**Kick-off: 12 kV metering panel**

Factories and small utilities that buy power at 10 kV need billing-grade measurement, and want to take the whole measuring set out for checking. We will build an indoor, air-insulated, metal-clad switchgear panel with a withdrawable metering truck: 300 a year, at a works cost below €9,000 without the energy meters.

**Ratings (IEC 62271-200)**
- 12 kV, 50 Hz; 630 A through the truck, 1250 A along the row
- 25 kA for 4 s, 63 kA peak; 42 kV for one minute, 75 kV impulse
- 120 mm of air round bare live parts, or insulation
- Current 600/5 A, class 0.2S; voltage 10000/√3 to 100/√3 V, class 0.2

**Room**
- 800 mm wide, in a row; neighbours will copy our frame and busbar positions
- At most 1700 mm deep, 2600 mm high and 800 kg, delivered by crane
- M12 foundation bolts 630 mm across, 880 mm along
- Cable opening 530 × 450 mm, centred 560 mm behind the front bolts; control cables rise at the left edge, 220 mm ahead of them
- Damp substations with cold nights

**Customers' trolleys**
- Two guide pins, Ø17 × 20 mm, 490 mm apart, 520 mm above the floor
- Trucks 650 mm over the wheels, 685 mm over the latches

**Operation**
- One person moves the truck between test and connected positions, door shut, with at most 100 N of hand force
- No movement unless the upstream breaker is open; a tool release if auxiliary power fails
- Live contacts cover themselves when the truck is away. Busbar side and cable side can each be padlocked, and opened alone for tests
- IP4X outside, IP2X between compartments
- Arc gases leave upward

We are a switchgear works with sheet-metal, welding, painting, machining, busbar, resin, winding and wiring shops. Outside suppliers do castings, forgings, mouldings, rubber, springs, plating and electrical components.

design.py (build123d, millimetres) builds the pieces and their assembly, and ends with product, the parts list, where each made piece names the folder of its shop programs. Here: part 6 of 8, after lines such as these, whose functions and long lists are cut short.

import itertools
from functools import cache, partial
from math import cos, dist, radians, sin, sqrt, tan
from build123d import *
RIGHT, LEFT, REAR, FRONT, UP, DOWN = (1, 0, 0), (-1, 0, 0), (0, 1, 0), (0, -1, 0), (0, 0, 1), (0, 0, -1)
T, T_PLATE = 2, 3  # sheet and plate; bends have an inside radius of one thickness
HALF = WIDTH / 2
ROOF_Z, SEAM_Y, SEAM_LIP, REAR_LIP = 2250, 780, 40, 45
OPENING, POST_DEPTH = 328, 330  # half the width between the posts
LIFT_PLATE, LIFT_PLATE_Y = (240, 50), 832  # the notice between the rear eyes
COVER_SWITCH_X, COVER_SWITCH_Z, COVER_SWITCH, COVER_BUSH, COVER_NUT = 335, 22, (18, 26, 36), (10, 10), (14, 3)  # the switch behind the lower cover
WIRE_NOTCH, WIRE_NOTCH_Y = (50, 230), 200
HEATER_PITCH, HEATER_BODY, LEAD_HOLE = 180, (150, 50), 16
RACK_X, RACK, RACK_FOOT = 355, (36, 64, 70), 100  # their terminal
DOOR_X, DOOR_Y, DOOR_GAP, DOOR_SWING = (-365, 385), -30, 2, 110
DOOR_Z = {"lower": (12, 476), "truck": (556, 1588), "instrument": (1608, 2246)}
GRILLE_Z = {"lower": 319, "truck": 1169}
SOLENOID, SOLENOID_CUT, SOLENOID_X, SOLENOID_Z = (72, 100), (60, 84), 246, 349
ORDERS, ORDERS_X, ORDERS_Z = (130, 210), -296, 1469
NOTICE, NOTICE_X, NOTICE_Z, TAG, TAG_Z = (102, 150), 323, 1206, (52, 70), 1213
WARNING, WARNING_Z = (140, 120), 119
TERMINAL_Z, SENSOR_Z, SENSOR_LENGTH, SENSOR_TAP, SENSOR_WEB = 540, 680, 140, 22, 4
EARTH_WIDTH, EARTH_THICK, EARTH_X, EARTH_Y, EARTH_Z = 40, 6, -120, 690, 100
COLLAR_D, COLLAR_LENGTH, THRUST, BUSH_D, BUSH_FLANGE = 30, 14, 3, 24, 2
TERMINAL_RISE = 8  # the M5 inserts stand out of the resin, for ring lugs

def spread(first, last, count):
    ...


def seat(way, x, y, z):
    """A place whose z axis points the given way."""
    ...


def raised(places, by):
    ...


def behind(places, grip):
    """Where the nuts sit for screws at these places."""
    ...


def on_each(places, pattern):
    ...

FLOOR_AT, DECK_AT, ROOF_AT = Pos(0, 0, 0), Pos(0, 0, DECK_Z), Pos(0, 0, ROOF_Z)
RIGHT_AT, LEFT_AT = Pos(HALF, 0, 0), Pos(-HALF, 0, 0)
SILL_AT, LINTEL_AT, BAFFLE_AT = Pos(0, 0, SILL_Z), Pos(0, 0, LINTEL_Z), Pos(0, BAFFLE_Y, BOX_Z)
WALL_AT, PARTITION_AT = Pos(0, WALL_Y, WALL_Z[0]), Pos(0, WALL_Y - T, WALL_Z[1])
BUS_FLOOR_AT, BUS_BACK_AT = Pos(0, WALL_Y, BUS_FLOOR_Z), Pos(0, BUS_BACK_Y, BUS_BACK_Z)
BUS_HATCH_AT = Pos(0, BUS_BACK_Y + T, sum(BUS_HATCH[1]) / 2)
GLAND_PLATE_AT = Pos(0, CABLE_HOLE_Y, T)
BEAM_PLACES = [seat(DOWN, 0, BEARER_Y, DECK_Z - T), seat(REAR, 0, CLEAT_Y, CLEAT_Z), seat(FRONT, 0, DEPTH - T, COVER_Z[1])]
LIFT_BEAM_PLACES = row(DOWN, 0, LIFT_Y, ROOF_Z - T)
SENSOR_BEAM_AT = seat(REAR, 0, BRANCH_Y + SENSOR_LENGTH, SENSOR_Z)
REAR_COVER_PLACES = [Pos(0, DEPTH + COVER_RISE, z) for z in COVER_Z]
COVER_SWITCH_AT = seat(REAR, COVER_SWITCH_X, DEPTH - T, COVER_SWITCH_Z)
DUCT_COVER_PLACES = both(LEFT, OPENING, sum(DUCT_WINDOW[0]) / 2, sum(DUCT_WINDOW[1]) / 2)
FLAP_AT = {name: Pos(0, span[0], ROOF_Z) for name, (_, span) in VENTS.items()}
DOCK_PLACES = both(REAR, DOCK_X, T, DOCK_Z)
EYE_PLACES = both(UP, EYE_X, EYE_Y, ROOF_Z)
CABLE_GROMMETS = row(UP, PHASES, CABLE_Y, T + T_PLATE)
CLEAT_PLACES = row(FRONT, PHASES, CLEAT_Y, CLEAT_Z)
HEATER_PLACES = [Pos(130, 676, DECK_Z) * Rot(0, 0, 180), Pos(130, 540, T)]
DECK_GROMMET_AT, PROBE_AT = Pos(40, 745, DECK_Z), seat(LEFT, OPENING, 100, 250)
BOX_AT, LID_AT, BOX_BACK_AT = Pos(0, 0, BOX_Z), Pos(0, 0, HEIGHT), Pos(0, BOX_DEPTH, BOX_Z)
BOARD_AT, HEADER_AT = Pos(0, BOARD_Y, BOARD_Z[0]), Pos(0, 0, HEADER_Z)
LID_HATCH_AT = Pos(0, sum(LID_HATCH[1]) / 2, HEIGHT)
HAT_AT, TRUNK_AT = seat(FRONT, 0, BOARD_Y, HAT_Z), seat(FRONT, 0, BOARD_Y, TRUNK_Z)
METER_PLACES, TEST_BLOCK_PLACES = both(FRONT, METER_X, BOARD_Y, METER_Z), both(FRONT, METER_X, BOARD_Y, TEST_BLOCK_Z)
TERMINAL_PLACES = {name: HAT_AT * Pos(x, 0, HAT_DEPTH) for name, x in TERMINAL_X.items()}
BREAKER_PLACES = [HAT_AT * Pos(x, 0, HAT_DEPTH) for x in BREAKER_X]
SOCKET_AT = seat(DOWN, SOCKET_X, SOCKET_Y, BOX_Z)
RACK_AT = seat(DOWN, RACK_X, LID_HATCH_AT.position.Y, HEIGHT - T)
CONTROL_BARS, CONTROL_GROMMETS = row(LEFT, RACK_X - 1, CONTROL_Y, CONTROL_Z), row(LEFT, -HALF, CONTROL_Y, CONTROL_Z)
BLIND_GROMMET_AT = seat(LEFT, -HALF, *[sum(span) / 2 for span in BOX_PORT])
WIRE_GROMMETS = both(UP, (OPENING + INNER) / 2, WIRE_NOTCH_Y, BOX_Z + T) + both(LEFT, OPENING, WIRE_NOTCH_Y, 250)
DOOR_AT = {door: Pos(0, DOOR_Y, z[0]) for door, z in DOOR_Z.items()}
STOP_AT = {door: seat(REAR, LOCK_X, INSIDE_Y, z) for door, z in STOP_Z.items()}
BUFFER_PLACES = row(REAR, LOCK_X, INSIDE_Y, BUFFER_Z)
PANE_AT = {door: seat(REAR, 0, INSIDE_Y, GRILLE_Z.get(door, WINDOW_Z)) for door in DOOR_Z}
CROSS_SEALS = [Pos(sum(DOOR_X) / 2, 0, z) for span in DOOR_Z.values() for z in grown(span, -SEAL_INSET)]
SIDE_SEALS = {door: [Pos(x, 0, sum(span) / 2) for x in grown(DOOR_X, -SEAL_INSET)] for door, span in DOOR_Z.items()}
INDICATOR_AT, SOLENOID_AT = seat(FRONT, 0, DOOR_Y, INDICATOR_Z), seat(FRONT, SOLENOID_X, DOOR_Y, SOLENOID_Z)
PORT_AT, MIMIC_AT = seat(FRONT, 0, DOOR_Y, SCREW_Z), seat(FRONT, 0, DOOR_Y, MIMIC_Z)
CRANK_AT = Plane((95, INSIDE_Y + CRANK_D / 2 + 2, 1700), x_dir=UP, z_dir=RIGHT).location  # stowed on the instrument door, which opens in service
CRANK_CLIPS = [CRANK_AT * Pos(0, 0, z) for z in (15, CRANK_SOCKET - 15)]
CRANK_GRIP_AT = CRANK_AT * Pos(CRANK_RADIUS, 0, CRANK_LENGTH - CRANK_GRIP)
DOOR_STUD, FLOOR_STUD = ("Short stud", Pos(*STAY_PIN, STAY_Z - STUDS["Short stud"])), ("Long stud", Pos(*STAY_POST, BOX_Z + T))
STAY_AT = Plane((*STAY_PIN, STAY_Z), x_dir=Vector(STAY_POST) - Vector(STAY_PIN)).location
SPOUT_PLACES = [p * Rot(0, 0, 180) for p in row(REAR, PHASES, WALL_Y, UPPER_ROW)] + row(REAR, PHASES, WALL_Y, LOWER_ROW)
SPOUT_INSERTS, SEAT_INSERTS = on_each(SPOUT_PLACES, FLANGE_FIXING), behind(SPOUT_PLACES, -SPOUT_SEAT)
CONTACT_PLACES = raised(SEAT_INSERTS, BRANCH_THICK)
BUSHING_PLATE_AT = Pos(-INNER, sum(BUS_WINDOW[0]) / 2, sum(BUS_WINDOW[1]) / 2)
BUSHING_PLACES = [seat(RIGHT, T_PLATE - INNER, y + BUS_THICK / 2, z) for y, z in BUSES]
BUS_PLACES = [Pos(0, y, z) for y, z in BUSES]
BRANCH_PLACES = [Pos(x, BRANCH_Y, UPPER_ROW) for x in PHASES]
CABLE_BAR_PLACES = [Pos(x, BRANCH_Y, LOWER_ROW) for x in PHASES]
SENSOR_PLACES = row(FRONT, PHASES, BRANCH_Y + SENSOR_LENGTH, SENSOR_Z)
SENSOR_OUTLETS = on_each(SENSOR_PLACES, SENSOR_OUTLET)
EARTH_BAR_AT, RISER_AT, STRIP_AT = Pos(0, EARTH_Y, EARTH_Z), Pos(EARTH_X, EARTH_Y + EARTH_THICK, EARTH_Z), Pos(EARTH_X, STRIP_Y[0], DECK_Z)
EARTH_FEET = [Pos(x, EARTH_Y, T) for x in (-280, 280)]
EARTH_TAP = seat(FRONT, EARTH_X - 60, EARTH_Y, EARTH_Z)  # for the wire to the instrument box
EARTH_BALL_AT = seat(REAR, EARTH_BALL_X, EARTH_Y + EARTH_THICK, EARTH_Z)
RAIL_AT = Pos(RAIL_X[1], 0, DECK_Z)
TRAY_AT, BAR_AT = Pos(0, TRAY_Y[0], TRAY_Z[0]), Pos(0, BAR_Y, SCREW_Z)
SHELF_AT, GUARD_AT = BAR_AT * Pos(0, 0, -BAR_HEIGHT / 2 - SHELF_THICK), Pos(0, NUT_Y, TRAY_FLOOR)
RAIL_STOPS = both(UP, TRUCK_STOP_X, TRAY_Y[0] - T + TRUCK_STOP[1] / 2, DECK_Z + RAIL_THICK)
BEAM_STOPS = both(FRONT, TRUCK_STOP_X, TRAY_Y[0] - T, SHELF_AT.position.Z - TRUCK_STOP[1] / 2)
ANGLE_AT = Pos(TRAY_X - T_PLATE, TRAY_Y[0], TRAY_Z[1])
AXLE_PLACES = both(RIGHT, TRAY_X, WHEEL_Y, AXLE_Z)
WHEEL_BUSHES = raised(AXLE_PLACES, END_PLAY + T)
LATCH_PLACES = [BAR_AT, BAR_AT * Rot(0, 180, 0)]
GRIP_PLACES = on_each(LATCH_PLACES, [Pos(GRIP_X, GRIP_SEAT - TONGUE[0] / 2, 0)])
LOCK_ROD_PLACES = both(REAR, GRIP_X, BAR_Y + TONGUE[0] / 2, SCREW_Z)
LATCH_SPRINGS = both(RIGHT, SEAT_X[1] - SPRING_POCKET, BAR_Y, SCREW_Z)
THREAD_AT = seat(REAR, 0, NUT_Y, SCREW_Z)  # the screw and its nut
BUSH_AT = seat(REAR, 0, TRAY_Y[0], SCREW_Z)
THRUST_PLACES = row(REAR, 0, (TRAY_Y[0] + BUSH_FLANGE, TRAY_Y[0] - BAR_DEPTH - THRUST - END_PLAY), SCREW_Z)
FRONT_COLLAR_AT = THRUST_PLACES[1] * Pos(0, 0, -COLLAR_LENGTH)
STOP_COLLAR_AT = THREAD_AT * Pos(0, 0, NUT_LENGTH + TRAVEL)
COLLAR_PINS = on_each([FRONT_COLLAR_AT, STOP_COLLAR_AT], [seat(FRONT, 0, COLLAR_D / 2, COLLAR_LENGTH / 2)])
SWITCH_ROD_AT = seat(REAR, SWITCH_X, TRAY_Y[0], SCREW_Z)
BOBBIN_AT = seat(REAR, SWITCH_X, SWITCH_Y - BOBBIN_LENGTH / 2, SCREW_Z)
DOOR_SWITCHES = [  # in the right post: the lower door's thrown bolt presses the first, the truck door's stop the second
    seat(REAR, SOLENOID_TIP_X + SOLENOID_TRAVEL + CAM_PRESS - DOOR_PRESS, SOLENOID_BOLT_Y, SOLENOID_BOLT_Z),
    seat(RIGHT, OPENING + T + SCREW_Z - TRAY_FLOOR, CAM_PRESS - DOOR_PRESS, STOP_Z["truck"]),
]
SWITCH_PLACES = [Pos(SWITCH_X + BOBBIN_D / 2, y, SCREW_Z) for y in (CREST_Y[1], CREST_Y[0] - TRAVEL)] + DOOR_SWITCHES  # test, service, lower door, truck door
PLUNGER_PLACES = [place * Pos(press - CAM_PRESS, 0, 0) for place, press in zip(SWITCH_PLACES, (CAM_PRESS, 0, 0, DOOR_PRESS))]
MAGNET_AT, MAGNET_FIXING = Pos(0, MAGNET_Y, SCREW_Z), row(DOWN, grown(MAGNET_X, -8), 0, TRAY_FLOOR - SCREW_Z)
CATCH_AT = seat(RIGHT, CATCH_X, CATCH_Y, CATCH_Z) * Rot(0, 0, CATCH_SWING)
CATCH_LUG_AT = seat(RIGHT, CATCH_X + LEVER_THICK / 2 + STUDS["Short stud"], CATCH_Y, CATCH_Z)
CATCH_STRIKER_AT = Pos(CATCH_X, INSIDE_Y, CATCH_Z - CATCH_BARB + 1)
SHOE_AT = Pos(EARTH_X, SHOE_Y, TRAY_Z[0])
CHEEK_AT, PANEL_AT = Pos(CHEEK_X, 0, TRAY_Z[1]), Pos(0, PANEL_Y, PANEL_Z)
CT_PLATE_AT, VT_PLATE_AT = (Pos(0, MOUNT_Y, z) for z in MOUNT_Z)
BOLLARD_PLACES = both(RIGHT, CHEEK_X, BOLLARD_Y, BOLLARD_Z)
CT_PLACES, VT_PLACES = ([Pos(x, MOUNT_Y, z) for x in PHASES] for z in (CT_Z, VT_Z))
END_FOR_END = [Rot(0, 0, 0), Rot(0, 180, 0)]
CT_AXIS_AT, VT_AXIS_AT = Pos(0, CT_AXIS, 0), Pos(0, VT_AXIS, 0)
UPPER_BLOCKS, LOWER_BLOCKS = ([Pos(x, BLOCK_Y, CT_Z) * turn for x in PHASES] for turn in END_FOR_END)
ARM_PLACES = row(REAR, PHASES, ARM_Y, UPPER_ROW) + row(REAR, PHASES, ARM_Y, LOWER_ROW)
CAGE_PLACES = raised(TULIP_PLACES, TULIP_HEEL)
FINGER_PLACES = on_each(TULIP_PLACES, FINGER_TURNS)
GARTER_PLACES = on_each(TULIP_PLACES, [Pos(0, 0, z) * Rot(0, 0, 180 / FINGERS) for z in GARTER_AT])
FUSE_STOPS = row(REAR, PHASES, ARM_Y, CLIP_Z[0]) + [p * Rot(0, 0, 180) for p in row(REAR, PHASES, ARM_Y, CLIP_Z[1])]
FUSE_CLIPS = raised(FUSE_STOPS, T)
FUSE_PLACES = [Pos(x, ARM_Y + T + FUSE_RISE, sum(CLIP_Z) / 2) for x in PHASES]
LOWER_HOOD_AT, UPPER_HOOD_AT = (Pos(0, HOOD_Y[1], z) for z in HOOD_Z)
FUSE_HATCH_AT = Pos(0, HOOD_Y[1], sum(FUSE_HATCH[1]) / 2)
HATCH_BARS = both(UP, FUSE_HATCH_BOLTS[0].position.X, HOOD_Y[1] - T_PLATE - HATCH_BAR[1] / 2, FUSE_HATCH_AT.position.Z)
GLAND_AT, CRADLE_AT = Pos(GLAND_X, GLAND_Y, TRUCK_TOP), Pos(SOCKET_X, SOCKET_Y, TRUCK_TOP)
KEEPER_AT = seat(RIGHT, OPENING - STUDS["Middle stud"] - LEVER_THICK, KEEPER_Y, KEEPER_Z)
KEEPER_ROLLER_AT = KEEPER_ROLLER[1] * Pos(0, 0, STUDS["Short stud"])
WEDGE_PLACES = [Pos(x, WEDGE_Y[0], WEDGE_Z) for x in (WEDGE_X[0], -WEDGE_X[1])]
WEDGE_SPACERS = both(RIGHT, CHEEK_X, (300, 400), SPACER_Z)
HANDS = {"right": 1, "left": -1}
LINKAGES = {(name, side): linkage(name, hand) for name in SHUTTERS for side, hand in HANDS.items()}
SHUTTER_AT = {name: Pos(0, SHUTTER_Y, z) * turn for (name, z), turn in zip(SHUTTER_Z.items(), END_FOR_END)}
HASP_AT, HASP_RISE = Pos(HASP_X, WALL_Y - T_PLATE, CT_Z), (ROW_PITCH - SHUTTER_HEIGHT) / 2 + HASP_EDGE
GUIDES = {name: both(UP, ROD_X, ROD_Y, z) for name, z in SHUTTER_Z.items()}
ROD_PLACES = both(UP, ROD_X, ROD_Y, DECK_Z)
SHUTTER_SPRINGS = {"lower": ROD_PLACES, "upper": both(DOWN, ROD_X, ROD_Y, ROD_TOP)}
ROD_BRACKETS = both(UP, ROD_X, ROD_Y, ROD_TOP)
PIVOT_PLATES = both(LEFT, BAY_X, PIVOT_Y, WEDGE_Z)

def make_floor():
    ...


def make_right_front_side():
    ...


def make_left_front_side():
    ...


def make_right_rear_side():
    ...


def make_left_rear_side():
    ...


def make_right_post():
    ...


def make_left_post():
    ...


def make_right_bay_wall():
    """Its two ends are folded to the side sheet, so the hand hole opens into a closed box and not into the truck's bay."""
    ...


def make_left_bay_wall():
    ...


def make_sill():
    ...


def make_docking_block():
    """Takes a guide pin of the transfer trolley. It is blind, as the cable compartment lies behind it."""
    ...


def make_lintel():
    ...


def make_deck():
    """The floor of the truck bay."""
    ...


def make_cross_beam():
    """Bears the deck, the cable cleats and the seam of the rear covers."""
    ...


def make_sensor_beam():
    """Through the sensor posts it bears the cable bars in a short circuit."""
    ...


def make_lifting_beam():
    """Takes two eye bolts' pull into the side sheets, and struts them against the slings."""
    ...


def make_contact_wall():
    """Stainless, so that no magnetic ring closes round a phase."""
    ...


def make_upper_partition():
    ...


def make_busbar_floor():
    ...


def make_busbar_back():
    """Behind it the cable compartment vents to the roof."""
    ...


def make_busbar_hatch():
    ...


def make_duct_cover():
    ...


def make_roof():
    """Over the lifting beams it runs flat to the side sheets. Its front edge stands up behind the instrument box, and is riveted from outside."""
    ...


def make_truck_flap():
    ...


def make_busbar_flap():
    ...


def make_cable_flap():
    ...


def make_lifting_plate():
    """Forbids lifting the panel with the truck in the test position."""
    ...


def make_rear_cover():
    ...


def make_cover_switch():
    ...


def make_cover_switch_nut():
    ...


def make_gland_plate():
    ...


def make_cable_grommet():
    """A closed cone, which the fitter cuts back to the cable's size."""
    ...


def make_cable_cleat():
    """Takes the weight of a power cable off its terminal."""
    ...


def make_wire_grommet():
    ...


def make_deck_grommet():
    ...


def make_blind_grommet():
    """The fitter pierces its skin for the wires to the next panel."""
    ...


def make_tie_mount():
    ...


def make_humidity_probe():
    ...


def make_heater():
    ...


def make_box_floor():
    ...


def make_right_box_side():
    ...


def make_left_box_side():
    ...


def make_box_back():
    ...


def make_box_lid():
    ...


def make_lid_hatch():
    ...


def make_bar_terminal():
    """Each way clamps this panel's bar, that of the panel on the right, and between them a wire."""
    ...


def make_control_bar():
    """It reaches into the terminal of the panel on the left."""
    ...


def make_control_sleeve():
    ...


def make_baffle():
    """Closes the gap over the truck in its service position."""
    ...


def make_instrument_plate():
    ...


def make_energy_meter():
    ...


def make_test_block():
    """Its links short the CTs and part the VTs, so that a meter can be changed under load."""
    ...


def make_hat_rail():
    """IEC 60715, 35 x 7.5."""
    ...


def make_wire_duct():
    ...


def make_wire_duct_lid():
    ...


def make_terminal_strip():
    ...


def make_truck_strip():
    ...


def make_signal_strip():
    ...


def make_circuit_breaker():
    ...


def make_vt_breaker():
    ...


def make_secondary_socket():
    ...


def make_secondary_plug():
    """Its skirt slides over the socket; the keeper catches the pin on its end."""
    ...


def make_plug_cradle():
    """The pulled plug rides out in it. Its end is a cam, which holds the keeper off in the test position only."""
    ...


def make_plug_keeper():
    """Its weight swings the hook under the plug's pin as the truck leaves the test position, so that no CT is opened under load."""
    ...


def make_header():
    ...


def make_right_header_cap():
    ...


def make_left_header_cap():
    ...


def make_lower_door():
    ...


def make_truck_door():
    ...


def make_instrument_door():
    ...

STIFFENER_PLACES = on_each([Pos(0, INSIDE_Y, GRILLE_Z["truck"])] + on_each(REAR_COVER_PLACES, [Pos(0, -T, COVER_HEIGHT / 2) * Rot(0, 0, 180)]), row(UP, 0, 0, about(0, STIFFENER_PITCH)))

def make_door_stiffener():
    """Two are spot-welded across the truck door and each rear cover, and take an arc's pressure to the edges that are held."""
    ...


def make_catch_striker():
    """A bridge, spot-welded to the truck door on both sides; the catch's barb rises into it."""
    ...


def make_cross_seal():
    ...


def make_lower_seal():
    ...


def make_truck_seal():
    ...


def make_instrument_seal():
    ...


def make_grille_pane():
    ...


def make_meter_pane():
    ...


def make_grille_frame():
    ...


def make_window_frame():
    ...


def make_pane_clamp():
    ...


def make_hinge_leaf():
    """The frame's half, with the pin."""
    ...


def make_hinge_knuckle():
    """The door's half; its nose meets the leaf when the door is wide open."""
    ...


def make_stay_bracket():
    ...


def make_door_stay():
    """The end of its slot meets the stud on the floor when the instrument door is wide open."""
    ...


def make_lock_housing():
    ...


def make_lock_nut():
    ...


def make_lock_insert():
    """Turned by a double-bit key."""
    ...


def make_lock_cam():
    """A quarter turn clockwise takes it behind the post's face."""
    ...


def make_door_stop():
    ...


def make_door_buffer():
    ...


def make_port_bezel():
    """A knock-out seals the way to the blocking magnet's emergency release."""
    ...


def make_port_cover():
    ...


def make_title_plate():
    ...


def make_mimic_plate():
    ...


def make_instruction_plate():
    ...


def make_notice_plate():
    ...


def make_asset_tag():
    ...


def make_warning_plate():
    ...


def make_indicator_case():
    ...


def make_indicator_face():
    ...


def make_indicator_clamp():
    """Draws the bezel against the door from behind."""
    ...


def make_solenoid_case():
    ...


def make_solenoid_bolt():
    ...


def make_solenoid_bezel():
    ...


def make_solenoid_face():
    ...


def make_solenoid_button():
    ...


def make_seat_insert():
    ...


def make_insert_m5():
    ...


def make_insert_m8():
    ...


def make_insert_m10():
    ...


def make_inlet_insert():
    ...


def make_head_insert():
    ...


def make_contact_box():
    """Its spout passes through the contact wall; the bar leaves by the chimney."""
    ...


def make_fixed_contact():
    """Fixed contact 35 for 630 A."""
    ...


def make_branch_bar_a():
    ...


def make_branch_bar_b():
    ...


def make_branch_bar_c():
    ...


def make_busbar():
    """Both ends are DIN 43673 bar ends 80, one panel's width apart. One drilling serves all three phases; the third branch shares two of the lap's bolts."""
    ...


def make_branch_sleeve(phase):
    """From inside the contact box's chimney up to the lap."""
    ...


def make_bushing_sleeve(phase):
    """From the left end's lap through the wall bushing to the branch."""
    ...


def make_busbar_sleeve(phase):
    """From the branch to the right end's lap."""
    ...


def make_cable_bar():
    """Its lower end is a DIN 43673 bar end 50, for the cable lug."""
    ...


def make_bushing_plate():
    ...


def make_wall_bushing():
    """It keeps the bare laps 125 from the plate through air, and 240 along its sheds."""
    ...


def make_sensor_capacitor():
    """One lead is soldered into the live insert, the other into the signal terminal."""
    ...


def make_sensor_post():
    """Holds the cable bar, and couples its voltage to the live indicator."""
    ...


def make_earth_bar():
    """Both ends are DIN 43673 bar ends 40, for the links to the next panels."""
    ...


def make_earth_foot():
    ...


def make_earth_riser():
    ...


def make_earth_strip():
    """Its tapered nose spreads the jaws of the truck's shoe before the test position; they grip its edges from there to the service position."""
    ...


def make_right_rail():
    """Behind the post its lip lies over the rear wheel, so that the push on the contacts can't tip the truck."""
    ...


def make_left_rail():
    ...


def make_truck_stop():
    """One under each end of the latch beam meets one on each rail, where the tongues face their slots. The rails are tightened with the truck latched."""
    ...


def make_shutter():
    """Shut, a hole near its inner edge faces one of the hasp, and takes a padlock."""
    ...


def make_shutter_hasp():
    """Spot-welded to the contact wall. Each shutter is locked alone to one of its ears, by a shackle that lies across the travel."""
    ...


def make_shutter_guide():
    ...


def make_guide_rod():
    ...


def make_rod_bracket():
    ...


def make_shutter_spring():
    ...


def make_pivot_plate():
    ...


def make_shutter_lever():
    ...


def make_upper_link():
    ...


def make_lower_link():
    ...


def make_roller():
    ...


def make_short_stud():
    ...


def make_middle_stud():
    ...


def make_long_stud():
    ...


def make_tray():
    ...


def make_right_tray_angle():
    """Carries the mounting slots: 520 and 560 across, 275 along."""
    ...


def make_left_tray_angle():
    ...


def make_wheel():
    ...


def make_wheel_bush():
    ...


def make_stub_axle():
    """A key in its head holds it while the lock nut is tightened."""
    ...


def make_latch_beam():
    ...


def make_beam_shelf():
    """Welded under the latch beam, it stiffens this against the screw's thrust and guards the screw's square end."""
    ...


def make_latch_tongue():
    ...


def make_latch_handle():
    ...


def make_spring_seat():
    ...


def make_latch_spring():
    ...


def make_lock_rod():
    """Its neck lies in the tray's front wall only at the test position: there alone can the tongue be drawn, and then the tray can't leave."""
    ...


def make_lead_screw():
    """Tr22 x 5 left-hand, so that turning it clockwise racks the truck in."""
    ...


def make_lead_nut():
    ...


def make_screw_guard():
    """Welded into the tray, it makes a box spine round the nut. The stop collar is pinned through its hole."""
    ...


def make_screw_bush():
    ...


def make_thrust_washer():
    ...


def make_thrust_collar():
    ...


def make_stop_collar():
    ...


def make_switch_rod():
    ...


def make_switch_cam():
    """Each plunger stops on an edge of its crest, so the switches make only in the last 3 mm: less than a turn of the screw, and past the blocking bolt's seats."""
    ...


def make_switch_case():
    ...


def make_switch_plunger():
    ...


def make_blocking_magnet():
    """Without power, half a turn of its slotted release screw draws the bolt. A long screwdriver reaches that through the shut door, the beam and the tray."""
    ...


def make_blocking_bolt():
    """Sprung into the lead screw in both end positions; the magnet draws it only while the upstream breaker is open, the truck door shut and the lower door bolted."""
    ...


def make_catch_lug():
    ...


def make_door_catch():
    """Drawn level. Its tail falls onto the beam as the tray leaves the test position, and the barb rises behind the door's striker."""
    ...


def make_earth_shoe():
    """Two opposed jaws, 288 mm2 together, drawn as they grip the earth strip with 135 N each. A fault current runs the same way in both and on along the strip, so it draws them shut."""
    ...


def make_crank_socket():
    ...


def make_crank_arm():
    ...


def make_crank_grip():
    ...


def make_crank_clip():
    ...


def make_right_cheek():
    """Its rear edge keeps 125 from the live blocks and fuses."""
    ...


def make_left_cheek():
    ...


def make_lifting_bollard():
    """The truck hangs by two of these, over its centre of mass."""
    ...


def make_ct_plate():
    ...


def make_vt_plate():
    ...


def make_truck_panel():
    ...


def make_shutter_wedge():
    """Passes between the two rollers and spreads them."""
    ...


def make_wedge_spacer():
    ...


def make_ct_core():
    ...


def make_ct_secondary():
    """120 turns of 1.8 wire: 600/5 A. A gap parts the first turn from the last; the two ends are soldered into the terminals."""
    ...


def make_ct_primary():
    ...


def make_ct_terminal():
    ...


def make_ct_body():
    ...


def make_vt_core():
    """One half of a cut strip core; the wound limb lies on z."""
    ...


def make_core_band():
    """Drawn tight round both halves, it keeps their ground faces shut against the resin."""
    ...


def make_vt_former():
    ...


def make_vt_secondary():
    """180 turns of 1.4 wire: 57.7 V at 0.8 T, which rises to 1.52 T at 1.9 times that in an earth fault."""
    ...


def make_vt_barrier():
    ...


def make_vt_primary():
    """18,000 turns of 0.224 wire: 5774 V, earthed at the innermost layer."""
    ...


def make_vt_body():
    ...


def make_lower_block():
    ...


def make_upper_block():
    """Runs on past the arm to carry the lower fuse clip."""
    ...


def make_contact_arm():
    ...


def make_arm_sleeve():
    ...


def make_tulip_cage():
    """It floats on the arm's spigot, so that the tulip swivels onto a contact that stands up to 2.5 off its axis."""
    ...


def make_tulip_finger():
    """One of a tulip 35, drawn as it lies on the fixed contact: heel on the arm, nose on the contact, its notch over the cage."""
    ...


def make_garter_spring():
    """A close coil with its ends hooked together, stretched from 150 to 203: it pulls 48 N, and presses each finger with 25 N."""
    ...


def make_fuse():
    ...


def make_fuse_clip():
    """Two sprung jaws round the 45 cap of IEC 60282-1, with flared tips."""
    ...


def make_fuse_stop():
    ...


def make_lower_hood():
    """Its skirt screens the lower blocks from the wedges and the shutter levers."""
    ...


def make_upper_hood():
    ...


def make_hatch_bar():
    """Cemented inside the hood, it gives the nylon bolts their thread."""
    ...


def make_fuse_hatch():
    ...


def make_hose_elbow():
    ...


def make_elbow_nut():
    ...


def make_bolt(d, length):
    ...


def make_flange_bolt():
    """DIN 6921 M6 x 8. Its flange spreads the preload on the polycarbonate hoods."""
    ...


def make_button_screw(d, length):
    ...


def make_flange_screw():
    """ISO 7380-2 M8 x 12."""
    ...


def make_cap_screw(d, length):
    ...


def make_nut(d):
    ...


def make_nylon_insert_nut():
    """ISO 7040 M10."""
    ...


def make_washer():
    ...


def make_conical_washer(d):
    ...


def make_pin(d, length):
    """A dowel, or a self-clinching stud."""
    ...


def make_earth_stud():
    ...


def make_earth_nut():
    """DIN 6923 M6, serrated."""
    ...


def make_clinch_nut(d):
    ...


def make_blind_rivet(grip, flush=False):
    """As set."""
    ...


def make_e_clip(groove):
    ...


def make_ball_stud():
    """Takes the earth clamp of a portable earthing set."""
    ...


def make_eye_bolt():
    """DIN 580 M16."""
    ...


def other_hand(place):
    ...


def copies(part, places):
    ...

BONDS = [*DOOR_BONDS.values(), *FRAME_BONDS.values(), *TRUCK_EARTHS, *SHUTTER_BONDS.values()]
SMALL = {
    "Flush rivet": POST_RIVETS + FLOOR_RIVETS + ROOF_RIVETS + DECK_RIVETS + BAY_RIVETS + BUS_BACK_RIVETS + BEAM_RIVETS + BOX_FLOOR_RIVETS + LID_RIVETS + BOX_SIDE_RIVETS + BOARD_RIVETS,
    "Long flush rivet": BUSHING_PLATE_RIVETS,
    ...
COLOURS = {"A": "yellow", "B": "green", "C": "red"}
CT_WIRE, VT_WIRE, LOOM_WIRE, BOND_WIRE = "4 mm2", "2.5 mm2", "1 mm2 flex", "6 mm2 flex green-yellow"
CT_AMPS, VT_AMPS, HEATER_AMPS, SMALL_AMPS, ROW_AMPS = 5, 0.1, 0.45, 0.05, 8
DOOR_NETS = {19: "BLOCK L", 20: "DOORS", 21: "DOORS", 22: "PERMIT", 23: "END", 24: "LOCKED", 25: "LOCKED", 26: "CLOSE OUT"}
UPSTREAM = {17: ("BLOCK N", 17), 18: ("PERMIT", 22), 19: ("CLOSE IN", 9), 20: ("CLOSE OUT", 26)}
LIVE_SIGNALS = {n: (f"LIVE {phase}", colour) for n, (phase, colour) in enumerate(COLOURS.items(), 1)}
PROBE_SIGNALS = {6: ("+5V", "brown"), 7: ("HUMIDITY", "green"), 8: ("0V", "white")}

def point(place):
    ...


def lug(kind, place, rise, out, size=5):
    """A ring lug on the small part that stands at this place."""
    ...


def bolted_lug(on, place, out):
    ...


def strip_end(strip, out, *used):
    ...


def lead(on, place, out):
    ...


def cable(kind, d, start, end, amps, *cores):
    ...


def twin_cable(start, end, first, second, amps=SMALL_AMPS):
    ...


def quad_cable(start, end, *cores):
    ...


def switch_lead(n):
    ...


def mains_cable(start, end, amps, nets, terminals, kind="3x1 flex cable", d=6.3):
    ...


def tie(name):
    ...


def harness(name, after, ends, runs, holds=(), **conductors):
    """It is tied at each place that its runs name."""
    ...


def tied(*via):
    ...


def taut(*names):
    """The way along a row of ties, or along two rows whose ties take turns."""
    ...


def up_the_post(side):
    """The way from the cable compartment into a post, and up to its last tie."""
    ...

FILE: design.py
def mains_harness():
    """Neighbouring terminals of one net are bridged."""
    ends = {"in": strip_end("mains", DOWN, 1, 3, 5, 6), "release": strip_end("mains", DOWN, 7, 8, 9), "heat": strip_end("mains", DOWN, *range(11, 17)),
            "interlock": strip_end("mains", DOWN, *UPSTREAM), "earth bar": bolted_lug("Earth bar-1", EARTH_TAP, DOWN),
            **{line: {"by": "open", "at": [WIRE_NOTCH[0] / 2 - HALF, WIRE_NOTCH_Y + aside, T], "out": UP} for line, aside in (("supply", 40), ("upstream", 55))},
            "lock": lead("Solenoid case-1", SOLENOID_AT * Pos(-SOLENOID[0] / 2, 35, -14), LEFT),
            **{f"heater{n}": lead(f"Heater-{n}", place * Pos(0, -HEATER_BODY[1] / 2, 7), out) for n, (place, out) in enumerate(zip(HEATER_PLACES, (REAR, FRONT)), 1)}}
    riser = {f"riser {n}": {"tie": "Earth riser-1", "at": [EARTH_X + EARTH_WIDTH / 2 + 3.5, EARTH_Y + 1.5 * EARTH_THICK, z], "along": UP} for n, z in enumerate(spread(240, 420, 3), 1)}
    runs = [
        tied(*up_the_post("left"), 425, point(WIRE_GROMMETS[1]), [-310, 210, 1665], "mains"), ["mains", 160, "in"], ["mains", 178, "release"], ["mains", 200, "heat"],
        ["supply", 752, "left duct 1"], ["upstream", 753, "left duct 1"], ["mains", 228, "interlock"], tied("left post", 370, "heaters"), ["heaters", 285, "heater2"], ["heaters", 360, "earth bar"],
        ["heaters", 420, "riser 1", 91, "riser 2", 91, "riser 3", 350, point(DECK_GROMMET_AT * Pos(0, 0, -15)), point(DECK_GROMMET_AT * Pos(0, 0, 10)), "heater1"],
        ["left post", 165, "kerb", 535, [-270, 40, 200], "lower hinge", 128, *taut("lower door"), 142, "lock"],
    ]
    cables = [mains_cable("in", "supply", ROW_AMPS, ("L", "N"), (1, 3, 5), "3x1.5 cable", 7.1), mains_cable("release", "lock", SMALL_AMPS, ("LOCK L", "LOCK N"), (7, 8, 9)),
              *[mains_cable("heat", f"heater{n}", HEATER_AMPS, ("HEAT L", "HEAT N"), range(10 + n, 17, 2), "3x1 silicone cable") for n in (1, 2)],
              cable("4x0.75 flex cable", 6.4, "interlock", "upstream", SMALL_AMPS, *[(net, n, core, "black") for core, (n, (net, _)) in enumerate(UPSTREAM.items(), 1)])]
    return harness("Mains", "Wire grommet-4", ends, runs, riser, wires=[["PE", "in.6", "earth bar.1", f"{CT_WIRE} flex green-yellow"]], cables=cables)


def sensor_harness():
    ends = {"strip": strip_end("signal", DOWN, *LIVE_SIGNALS, *PROBE_SIGNALS), "probe": lead("Humidity probe-1", PROBE_AT * Pos(0, 30, 10), DOWN),
            "doors": strip_end("truck", DOWN, *DOOR_NETS), "lower switch": lead("Switch case-3", DOOR_SWITCHES[0] * Pos(32, 0, 14), REAR), "truck switch": switch_lead(4),
            "cover switch": lead("Cover switch-1", COVER_SWITCH_AT * Pos(0, 6, -COVER_SWITCH[2]), FRONT),
            "fan": {"by": "strip", "at": list(Vector(tie("beam 5")["at"]) + (30, 0, 0)), "along": RIGHT},
            **{phase: lug("Insert M5", place, TERMINAL_RISE, (0.6, 0, 0.8)) for phase, place in zip(COLOURS, SENSOR_OUTLETS)}}
    runs = [
        *[[phase, 82, f"beam {2 * n - 1}"] for n, phase in enumerate(COLOURS, 1)], ["probe", 225, "right post"],
        tied(*taut("beam"), 30, "fan"), ["fan", 230, [355, 1120, SENSOR_Z], "side 2"], tied("right post", 343, [312, POST_DEPTH, 12], *taut("floor"), 235, *taut("side")),
        tied(*up_the_post("right"), 430, point(WIRE_GROMMETS[0]), [315, 180, 1660], "signal", 120, "strip"),
        ["floor 3", 181, "rear", 176, "cover switch"], ["lower switch", 490, [370, 130, 420], "right duct 1"], ["truck switch", 305, [370, 100, 1400], [380, 160, 1320], "right duct 3"], ["signal", 130, "doors"],
    ]
    cables = [cable(kind, d, "strip", end, SMALL_AMPS, *[(net, n, n, colour) for n, (net, colour) in cores.items()])
              for kind, d, end, cores in (("3x0.75 screened cable", 6.2, "fan", LIVE_SIGNALS), ("3x0.25 screened cable", 4.4, "probe", PROBE_SIGNALS))]
    cables += [kind(switch, "doors", *[(DOOR_NETS[n], core, n) for core, n in enumerate(terminals, 1)])
               for kind, switch, terminals in ((twin_cable, "truck switch", (19, 20)), (quad_cable, "lower switch", (21, 22, 23, 24)), (twin_cable, "cover switch", (25, 26)))]
    wires = [[net, f"fan.{n}", f"{phase}.1", f"0.75 mm2 {colour}", SMALL_AMPS] for phase, (n, (net, colour)) in zip(COLOURS, LIVE_SIGNALS.items())]
    return harness("Sensors", "Wire grommet-4", ends, runs, wires=wires, cables=cables)


if __name__ == "__main__":
    assembly = Compound(children=[
        FLOOR_AT * make_floor(),  # Floor-1

        RIGHT_AT * make_right_front_side(),  # Right front side-1
        LEFT_AT * make_left_front_side(),  # Left front side-1
        RIGHT_AT * make_right_rear_side(),  # Right rear side-1
        LEFT_AT * make_left_rear_side(),  # Left rear side-1
        RIGHT_AT * make_right_post(),  # Right post-1
        LEFT_AT * make_left_post(),  # Left post-1
        RIGHT_AT * make_right_bay_wall(),  # Right bay wall-1
        LEFT_AT * make_left_bay_wall(),  # Left bay wall-1
        SILL_AT * make_sill(),  # Sill-1
        *copies(make_docking_block(), DOCK_PLACES),  # Docking block
        LINTEL_AT * make_lintel(),  # Lintel-1
        DECK_AT * make_deck(),  # Deck-1
        *copies(make_cross_beam(), BEAM_PLACES),  # Cross beam
        SENSOR_BEAM_AT * make_sensor_beam(),  # Sensor beam-1
        WALL_AT * make_contact_wall(),  # Contact wall-1
        PARTITION_AT * make_upper_partition(),  # Upper partition-1
        BUS_FLOOR_AT * make_busbar_floor(),  # Busbar floor-1
        BUS_BACK_AT * make_busbar_back(),  # Busbar back-1
        BUS_HATCH_AT * make_busbar_hatch(),  # Busbar hatch-1
        *copies(make_duct_cover(), DUCT_COVER_PLACES),  # Duct cover
        ROOF_AT * make_roof(),  # Roof-1
        FLAP_AT["truck"] * make_truck_flap(),  # Truck flap-1
        FLAP_AT["busbar"] * make_busbar_flap(),  # Busbar flap-1
        FLAP_AT["cable"] * make_cable_flap(),  # Cable flap-1
        *copies(make_lifting_beam(), LIFT_BEAM_PLACES),  # Lifting beam
        *copies(make_eye_bolt(), EYE_PLACES),  # Eye bolt
        Pos(0, LIFT_PLATE_Y, ROOF_Z) * make_lifting_plate(),  # Lifting plate-1
        *copies(make_rear_cover(), REAR_COVER_PLACES),  # Rear cover
        COVER_SWITCH_AT * make_cover_switch(),  # Cover switch-1
        COVER_SWITCH_AT * Pos(0, 0, T) * make_cover_switch_nut(),  # Cover switch nut-1
        GLAND_PLATE_AT * make_gland_plate(),  # Gland plate-1
        *copies(make_cable_grommet(), CABLE_GROMMETS),  # Cable grommet
        *copies(make_cable_cleat(), CLEAT_PLACES),  # Cable cleat
        *copies(make_wire_grommet(), WIRE_GROMMETS),  # Wire grommet
        BLIND_GROMMET_AT * make_blind_grommet(),  # Blind grommet-1
        *copies(make_heater(), HEATER_PLACES),  # Heater
        *copies(make_deck_grommet(), SMALL["Deck grommet"]),  # Deck grommet
        PROBE_AT * make_humidity_probe(),  # Humidity probe-1
        *copies(make_tie_mount(), SMALL["Tie mount"]),  # Tie mount

        BOX_AT * make_box_floor(),  # Box floor-1
        RIGHT_AT * BOX_AT * make_right_box_side(),  # Right box side-1
        LEFT_AT * BOX_AT * make_left_box_side(),  # Left box side-1
        BOX_BACK_AT * make_box_back(),  # Box back-1
        LID_AT * make_box_lid(),  # Box lid-1
        LID_HATCH_AT * make_lid_hatch(),  # Lid hatch-1
        BAFFLE_AT * make_baffle(),  # Baffle-1
        BOARD_AT * make_instrument_plate(),  # Instrument plate-1
        *copies(make_energy_meter(), METER_PLACES),  # Energy meter
        *copies(make_test_block(), TEST_BLOCK_PLACES),  # Test block
        HAT_AT * make_hat_rail(),  # Hat rail-1
        TRUNK_AT * make_wire_duct(),  # Wire duct-1
        TRUNK_AT * make_wire_duct_lid(),  # Wire duct lid-1
        TERMINAL_PLACES["mains"] * make_terminal_strip(),  # Terminal strip-1
        TERMINAL_PLACES["truck"] * make_truck_strip(),  # Truck strip-1
        TERMINAL_PLACES["signal"] * make_signal_strip(),  # Signal strip-1
        *copies(make_circuit_breaker(), BREAKER_PLACES[:2]),  # Circuit breaker
        BREAKER_PLACES[2] * make_vt_breaker(),  # VT breaker-1
        RACK_AT * make_bar_terminal(),  # Bar terminal-1
        *copies(make_control_bar(), CONTROL_BARS),  # Control bar
        *copies(make_control_sleeve(), raised(CONTROL_BARS, RACK[0] / 2)),  # Control sleeve
        SOCKET_AT * make_secondary_socket(),  # Secondary socket-1
        SOCKET_AT * make_secondary_plug(),  # Secondary plug-1
        CRADLE_AT * make_plug_cradle(),  # Plug cradle-1
        KEEPER_AT * make_plug_keeper(),  # Plug keeper-1
        HEADER_AT * make_header(),  # Header-1
        RIGHT_AT * HEADER_AT * make_right_header_cap(),  # Right header cap-1
        LEFT_AT * HEADER_AT * make_left_header_cap(),  # Left header cap-1

        DOOR_AT["lower"] * make_lower_door(),  # Lower door-1
        DOOR_AT["truck"] * make_truck_door(),  # Truck door-1
        DOOR_AT["instrument"] * make_instrument_door(),  # Instrument door-1
        *copies(make_door_stiffener(), STIFFENER_PLACES),  # Door stiffener
        CATCH_STRIKER_AT * make_catch_striker(),  # Catch striker-1
        *copies(make_cross_seal(), CROSS_SEALS),  # Cross seal
        *copies(make_lower_seal(), SIDE_SEALS["lower"]),  # Lower seal
        *copies(make_truck_seal(), SIDE_SEALS["truck"]),  # Truck seal
        *copies(make_instrument_seal(), SIDE_SEALS["instrument"]),  # Instrument seal
        *copies(make_grille_pane(), [PANE_AT[door] for door in GRILLE_Z]),  # Grille pane
        PANE_AT["instrument"] * make_meter_pane(),  # Meter pane-1
        *copies(make_grille_frame(), [PANE_AT[door] for door in GRILLE_Z]),  # Grille frame
        PANE_AT["instrument"] * make_window_frame(),  # Window frame-1
        *copies(make_pane_clamp(), SMALL["Pane clamp"]),  # Pane clamp
        *copies(make_hinge_leaf(), SMALL["Hinge leaf"]),  # Hinge leaf
        *copies(make_hinge_knuckle(), SMALL["Hinge knuckle"]),  # Hinge knuckle
        *copies(make_lock_housing(), SMALL["Lock housing"]),  # Lock housing
        *copies(make_lock_nut(), SMALL["Lock nut"]),  # Lock nut
        *copies(make_lock_insert(), SMALL["Lock insert"]),  # Lock insert
        *copies(make_lock_cam(), SMALL["Lock cam"]),  # Lock cam
        *copies(make_door_stop(), STOP_AT.values()),  # Door stop
        *copies(make_door_buffer(), BUFFER_PLACES),  # Door buffer
        DOOR_STUD[1] * make_stay_bracket(),  # Stay bracket-1
        STAY_AT * make_door_stay(),  # Door stay-1
        PORT_AT * make_port_bezel(),  # Port bezel-1
        PORT_AT * make_port_cover(),  # Port cover-1
        seat(FRONT, 0, DOOR_Y, DOOR_Z["truck"][1] - 1) * make_title_plate(),  # Title plate-1
        MIMIC_AT * make_mimic_plate(),  # Mimic plate-1
        seat(FRONT, ORDERS_X, DOOR_Y, ORDERS_Z) * make_instruction_plate(),  # Instruction plate-1
        seat(FRONT, NOTICE_X, DOOR_Y, NOTICE_Z) * make_notice_plate(),  # Notice plate-1
        seat(FRONT, NOTICE_X, DOOR_Y - 1, TAG_Z) * make_asset_tag(),  # Asset tag-1
        seat(FRONT, 0, DOOR_Y, WARNING_Z) * make_warning_plate(),  # Warning plate-1
        INDICATOR_AT * make_indicator_case(),  # Indicator case-1
        INDICATOR_AT * Pos(0, 14, 6) * make_indicator_face(),  # Indicator face-1
        INDICATOR_AT * make_indicator_clamp(),  # Indicator clamp-1
        SOLENOID_AT * make_solenoid_case(),  # Solenoid case-1
        SOLENOID_AT * make_solenoid_bolt(),  # Solenoid bolt-1
        SOLENOID_AT * make_solenoid_bezel(),  # Solenoid bezel-1
        SOLENOID_AT * make_solenoid_face(),  # Solenoid face-1
        SOLENOID_AT * make_solenoid_button(),  # Solenoid button-1

        *copies(make_contact_box(), SPOUT_PLACES),  # Contact box
        *copies(make_fixed_contact(), CONTACT_PLACES),  # Fixed contact
        BRANCH_PLACES[0] * make_branch_bar_a(),  # Branch bar A-1
        BRANCH_PLACES[1] * make_branch_bar_b(),  # Branch bar B-1
        BRANCH_PLACES[2] * make_branch_bar_c(),  # Branch bar C-1
        *copies(make_busbar(), BUS_PLACES),  # Busbar
        BRANCH_PLACES[0] * make_branch_sleeve(0),  # Branch sleeve A-1
        BRANCH_PLACES[1] * make_branch_sleeve(1),  # Branch sleeve B-1
        BRANCH_PLACES[2] * make_branch_sleeve(2),  # Branch sleeve C-1
        BUS_PLACES[0] * make_bushing_sleeve(0),  # Bushing sleeve A-1
        BUS_PLACES[1] * make_bushing_sleeve(1),  # Bushing sleeve B-1
        BUS_PLACES[2] * make_bushing_sleeve(2),  # Bushing sleeve C-1
        BUS_PLACES[0] * make_busbar_sleeve(0),  # Busbar sleeve A-1
        BUS_PLACES[1] * make_busbar_sleeve(1),  # Busbar sleeve B-1
        *copies(make_cable_bar(), CABLE_BAR_PLACES),  # Cable bar
        BUSHING_PLATE_AT * make_bushing_plate(),  # Bushing plate-1
        *copies(make_wall_bushing(), BUSHING_PLACES),  # Wall bushing
        *copies(make_sensor_post(), SENSOR_PLACES),  # Sensor post
        *copies(make_sensor_capacitor(), SENSOR_PLACES),  # Sensor capacitor
        *copies(make_insert_m5(), SMALL["Insert M5"]),  # Insert M5
        *copies(make_insert_m8(), SMALL["Insert M8"]),  # Insert M8
        *copies(make_insert_m10(), SMALL["Insert M10"]),  # Insert M10
        *copies(make_inlet_insert(), SMALL["Inlet insert"]),  # Inlet insert
        *copies(make_head_insert(), SMALL["Head insert"]),  # Head insert
        *copies(make_seat_insert(), SEAT_INSERTS),  # Seat insert
        EARTH_BAR_AT * make_earth_bar(),  # Earth bar-1
        EARTH_BALL_AT * make_ball_stud(),  # Ball stud-1
        *copies(make_earth_foot(), EARTH_FEET),  # Earth foot
        RISER_AT * make_earth_riser(),  # Earth riser-1
        STRIP_AT * make_earth_strip(),  # Earth strip-1

        RAIL_AT * make_right_rail(),  # Right rail-1
        other_hand(RAIL_AT) * make_left_rail(),  # Left rail-1
        *copies(make_truck_stop(), RAIL_STOPS + BEAM_STOPS),  # Truck stop
        *copies(make_shutter(), SHUTTER_AT.values()),  # Shutter
        HASP_AT * make_shutter_hasp(),  # Shutter hasp-1
        *copies(make_shutter_guide(), GUIDES["upper"] + GUIDES["lower"]),  # Shutter guide
        *copies(make_guide_rod(), ROD_PLACES),  # Guide rod
        *copies(make_rod_bracket(), ROD_BRACKETS),  # Rod bracket
        *copies(make_shutter_spring(), SHUTTER_SPRINGS["lower"] + SHUTTER_SPRINGS["upper"]),  # Shutter spring
        *copies(make_pivot_plate(), PIVOT_PLATES),  # Pivot plate
        *copies(make_shutter_lever(), [gear["lever"] for gear in LINKAGES.values()]),  # Shutter lever
        *copies(make_roller(), [gear["wheel"] for gear in LINKAGES.values()] + [KEEPER_ROLLER_AT]),  # Roller
        *copies(make_upper_link(), [LINKAGES["upper", side]["link"] for side in HANDS]),  # Upper link
        *copies(make_lower_link(), [LINKAGES["lower", side]["link"] for side in HANDS]),  # Lower link
        *copies(make_short_stud(), SMALL["Short stud"]),  # Short stud
        *copies(make_middle_stud(), SMALL["Middle stud"]),  # Middle stud
        *copies(make_long_stud(), SMALL["Long stud"]),  # Long stud

        TRAY_AT * make_tray(),  # Tray-1
        ANGLE_AT * make_right_tray_angle(),  # Right tray angle-1
        other_hand(ANGLE_AT) * make_left_tray_angle(),  # Left tray angle-1
        *copies(make_wheel(), AXLE_PLACES),  # Wheel
        *copies(make_wheel_bush(), WHEEL_BUSHES),  # Wheel bush
        *copies(make_stub_axle(), AXLE_PLACES),  # Stub axle
        BAR_AT * make_latch_beam(),  # Latch beam-1
        SHELF_AT * make_beam_shelf(),  # Beam shelf-1
        *copies(make_latch_tongue(), LATCH_PLACES),  # Latch tongue
        *copies(make_latch_handle(), GRIP_PLACES),  # Latch handle
        *copies(make_spring_seat(), LATCH_PLACES),  # Spring seat
        *copies(make_latch_spring(), LATCH_SPRINGS),  # Latch spring
        *copies(make_lock_rod(), LOCK_ROD_PLACES),  # Lock rod
        THREAD_AT * make_lead_screw(),  # Lead screw-1
        THREAD_AT * make_lead_nut(),  # Lead nut-1
        GUARD_AT * make_screw_guard(),  # Screw guard-1
        BUSH_AT * make_screw_bush(),  # Screw bush-1
        *copies(make_thrust_washer(), THRUST_PLACES),  # Thrust washer
        FRONT_COLLAR_AT * make_thrust_collar(),  # Thrust collar-1
        STOP_COLLAR_AT * make_stop_collar(),  # Stop collar-1
        SWITCH_ROD_AT * make_switch_rod(),  # Switch rod-1
        BOBBIN_AT * make_switch_cam(),  # Switch cam-1
        *copies(make_switch_case(), SWITCH_PLACES),  # Switch case
        *copies(make_switch_plunger(), PLUNGER_PLACES),  # Switch plunger
        MAGNET_AT * make_blocking_magnet(),  # Blocking magnet-1
        MAGNET_AT * make_blocking_bolt(),  # Blocking bolt-1
        CATCH_LUG_AT * make_catch_lug(),  # Catch lug-1
        CATCH_AT * make_door_catch(),  # Door catch-1
        SHOE_AT * make_earth_shoe(),  # Earth shoe-1
        CRANK_AT * make_crank_socket(),  # Crank socket-1
        CRANK_AT * make_crank_arm(),  # Crank arm-1
        CRANK_GRIP_AT * make_crank_grip(),  # Crank grip-1
        *copies(make_crank_clip(), CRANK_CLIPS),  # Crank clip

        CHEEK_AT * make_right_cheek(),  # Right cheek-1
        other_hand(CHEEK_AT) * make_left_cheek(),  # Left cheek-1
        *copies(make_lifting_bollard(), BOLLARD_PLACES),  # Lifting bollard
        CT_PLATE_AT * make_ct_plate(),  # CT plate-1
        VT_PLATE_AT * make_vt_plate(),  # VT plate-1
        PANEL_AT * make_truck_panel(),  # Truck panel-1
        *copies(make_shutter_wedge(), WEDGE_PLACES),  # Shutter wedge
        *copies(make_wedge_spacer(), WEDGE_SPACERS),  # Wedge spacer
        *copies(make_ct_body(), CT_PLACES),  # CT body
        *copies(make_ct_core(), on_each(CT_PLACES, [CT_AXIS_AT])),  # CT core
        *copies(make_ct_secondary(), on_each(CT_PLACES, [CT_AXIS_AT])),  # CT secondary
        *copies(make_ct_primary(), on_each(CT_PLACES, [CT_AXIS_AT])),  # CT primary
        *copies(make_ct_terminal(), on_each(CT_PLACES, END_FOR_END)),  # CT terminal
        *copies(make_vt_body(), VT_PLACES),  # VT body
        *copies(make_vt_core(), on_each(on_each(VT_PLACES, [VT_AXIS_AT]), END_FOR_END)),  # VT core
        *copies(make_core_band(), on_each(VT_PLACES, [VT_AXIS_AT])),  # Core band
        *copies(make_vt_former(), on_each(VT_PLACES, [VT_AXIS_AT])),  # VT former
        *copies(make_vt_secondary(), on_each(VT_PLACES, [VT_AXIS_AT])),  # VT secondary
        *copies(make_vt_barrier(), on_each(VT_PLACES, [VT_AXIS_AT])),  # VT barrier
        *copies(make_vt_primary(), on_each(VT_PLACES, [VT_AXIS_AT])),  # VT primary
        *copies(make_upper_block(), UPPER_BLOCKS),  # Upper block
        *copies(make_lower_block(), LOWER_BLOCKS),  # Lower block
        *copies(make_contact_arm(), ARM_PLACES),  # Contact arm
        *copies(make_arm_sleeve(), ARM_PLACES),  # Arm sleeve
        *copies(make_tulip_cage(), CAGE_PLACES),  # Tulip cage
        *copies(make_tulip_finger(), FINGER_PLACES),  # Tulip finger
        *copies(make_garter_spring(), GARTER_PLACES),  # Garter spring
        *copies(make_fuse(), FUSE_PLACES),  # Fuse
        *copies(make_fuse_clip(), FUSE_CLIPS),  # Fuse clip
        *copies(make_fuse_stop(), FUSE_STOPS),  # Fuse stop

        LOWER_HOOD_AT * make_lower_hood(),  # Lower hood-1
        UPPER_HOOD_AT * make_upper_hood(),  # Upper hood-1
        *copies(make_hatch_bar(), HATCH_BARS),  # Hatch bar
        FUSE_HATCH_AT * make_fuse_hatch(),  # Fuse hatch-1
        GLAND_AT * make_hose_elbow(),  # Hose elbow-1
        behind([GLAND_AT], T_PLATE)[0] * make_elbow_nut(),  # Elbow nut-1

        *copies(make_blind_rivet(2 * T, flush=True), SMALL["Flush rivet"]),  # Flush rivet
        *copies(make_blind_rivet(T + T_PLATE, flush=True), SMALL["Long flush rivet"]),  # Long flush rivet
        *copies(make_blind_rivet(T + SENSOR_WEB, flush=True), SMALL["Beam rivet"]),  # Beam rivet
        *copies(make_blind_rivet(2 * T), SMALL["Dome rivet"]),  # Dome rivet
        *copies(make_blind_rivet(3 * T), SMALL["Long dome rivet"]),  # Long dome rivet
        *copies(make_flange_bolt(), SMALL["Flange bolt"]),  # Flange bolt
        *copies(make_bolt(6, 8), SMALL["Bolt M6x8"]),  # Bolt M6x8
        *copies(make_bolt(6, 12), SMALL["Bolt M6x12"]),  # Bolt M6x12
        *copies(make_bolt(6, 16), SMALL["Bolt M6x16"]),  # Bolt M6x16
        *copies(make_bolt(8, 16), SMALL["Bolt M8x16"]),  # Bolt M8x16
        *copies(make_bolt(8, 25), SMALL["Bolt M8x25"]),  # Bolt M8x25
        *copies(make_bolt(10, 20), SMALL["Bolt M10x20"]),  # Bolt M10x20
        *copies(make_bolt(10, 25), SMALL["Bolt M10x25"]),  # Bolt M10x25
        *copies(make_bolt(10, 30), SMALL["Bolt M10x30"]),  # Bolt M10x30
        *copies(make_bolt(12, 25), SMALL["Bolt M12x25"]),  # Bolt M12x25
        *copies(make_bolt(12, 40), SMALL["Bolt M12x40"]),  # Bolt M12x40
        *copies(make_bolt(12, 50), SMALL["Bolt M12x50"]),  # Bolt M12x50
        *copies(make_bolt(6, 16), SMALL["Nylon bolt"]),  # Nylon bolt
        *copies(make_bolt(3, 8), SMALL["Nylon flap bolt"]),  # Nylon flap bolt
        *copies(make_button_screw(3, 6), SMALL["Screw M3x6"]),  # Screw M3x6
        *copies(make_button_screw(4, 10), SMALL["Screw M4x10"]),  # Screw M4x10
        *copies(make_button_screw(5, 8), SMALL["Screw M5x8"]),  # Screw M5x8
        *copies(make_button_screw(5, 12), SMALL["Screw M5x12"]),  # Screw M5x12
        *copies(make_button_screw(6, 12), SMALL["Screw M6x12"]),  # Screw M6x12
        *copies(make_button_screw(8, 12), SMALL["Screw M8x12"]),  # Screw M8x12
        *copies(make_flange_screw(), SMALL["Flange screw"]),  # Flange screw
        *copies(make_cap_screw(5, 16), SMALL["Cap screw M5x16"]),  # Cap screw M5x16
        *copies(make_cap_screw(6, 35), SMALL["Cap screw M6x35"]),  # Cap screw M6x35
        *copies(make_cap_screw(10, 65), SMALL["Cap screw M10x65"]),  # Cap screw M10x65
        *copies(make_nut(4), SMALL["Nut M4"]),  # Nut M4
        *copies(make_nut(6), SMALL["Nut M6"]),  # Nut M6
        *copies(make_nut(8), SMALL["Nut M8"]),  # Nut M8
        *copies(make_nylon_insert_nut(), SMALL["Nut M10"]),  # Nut M10
        *copies(make_nut(12), SMALL["Nut M12"]),  # Nut M12
        *copies(make_nut(16), SMALL["Nut M16"]),  # Nut M16
        *copies(make_conical_washer(10), SMALL["Conical washer M10"]),  # Conical washer M10
        *copies(make_conical_washer(12), SMALL["Conical washer M12"]),  # Conical washer M12
        *copies(make_washer(), SMALL["Washer M12"]),  # Washer M12
        *copies(make_clinch_nut(5), SMALL["Clinch nut M5"]),  # Clinch nut M5
        *copies(make_clinch_nut(6), SMALL["Clinch nut M6"]),  # Clinch nut M6
        *copies(make_pin(6, 16), SMALL["Press stud"]),  # Press stud
        *copies(make_pin(4, 10), SMALL["Pane stud"]),  # Pane stud
        *copies(make_earth_stud(), BONDS),  # Earth stud
        *copies(make_earth_nut(), SMALL["Earth nut"]),  # Earth nut
        *copies(make_e_clip(8), SMALL["Stud clip"]),  # Stud clip
        *copies(make_e_clip(9), SMALL["Rod clip"]),  # Rod clip
        *copies(make_pin(5, COLLAR_D), COLLAR_PINS),  # Collar pin
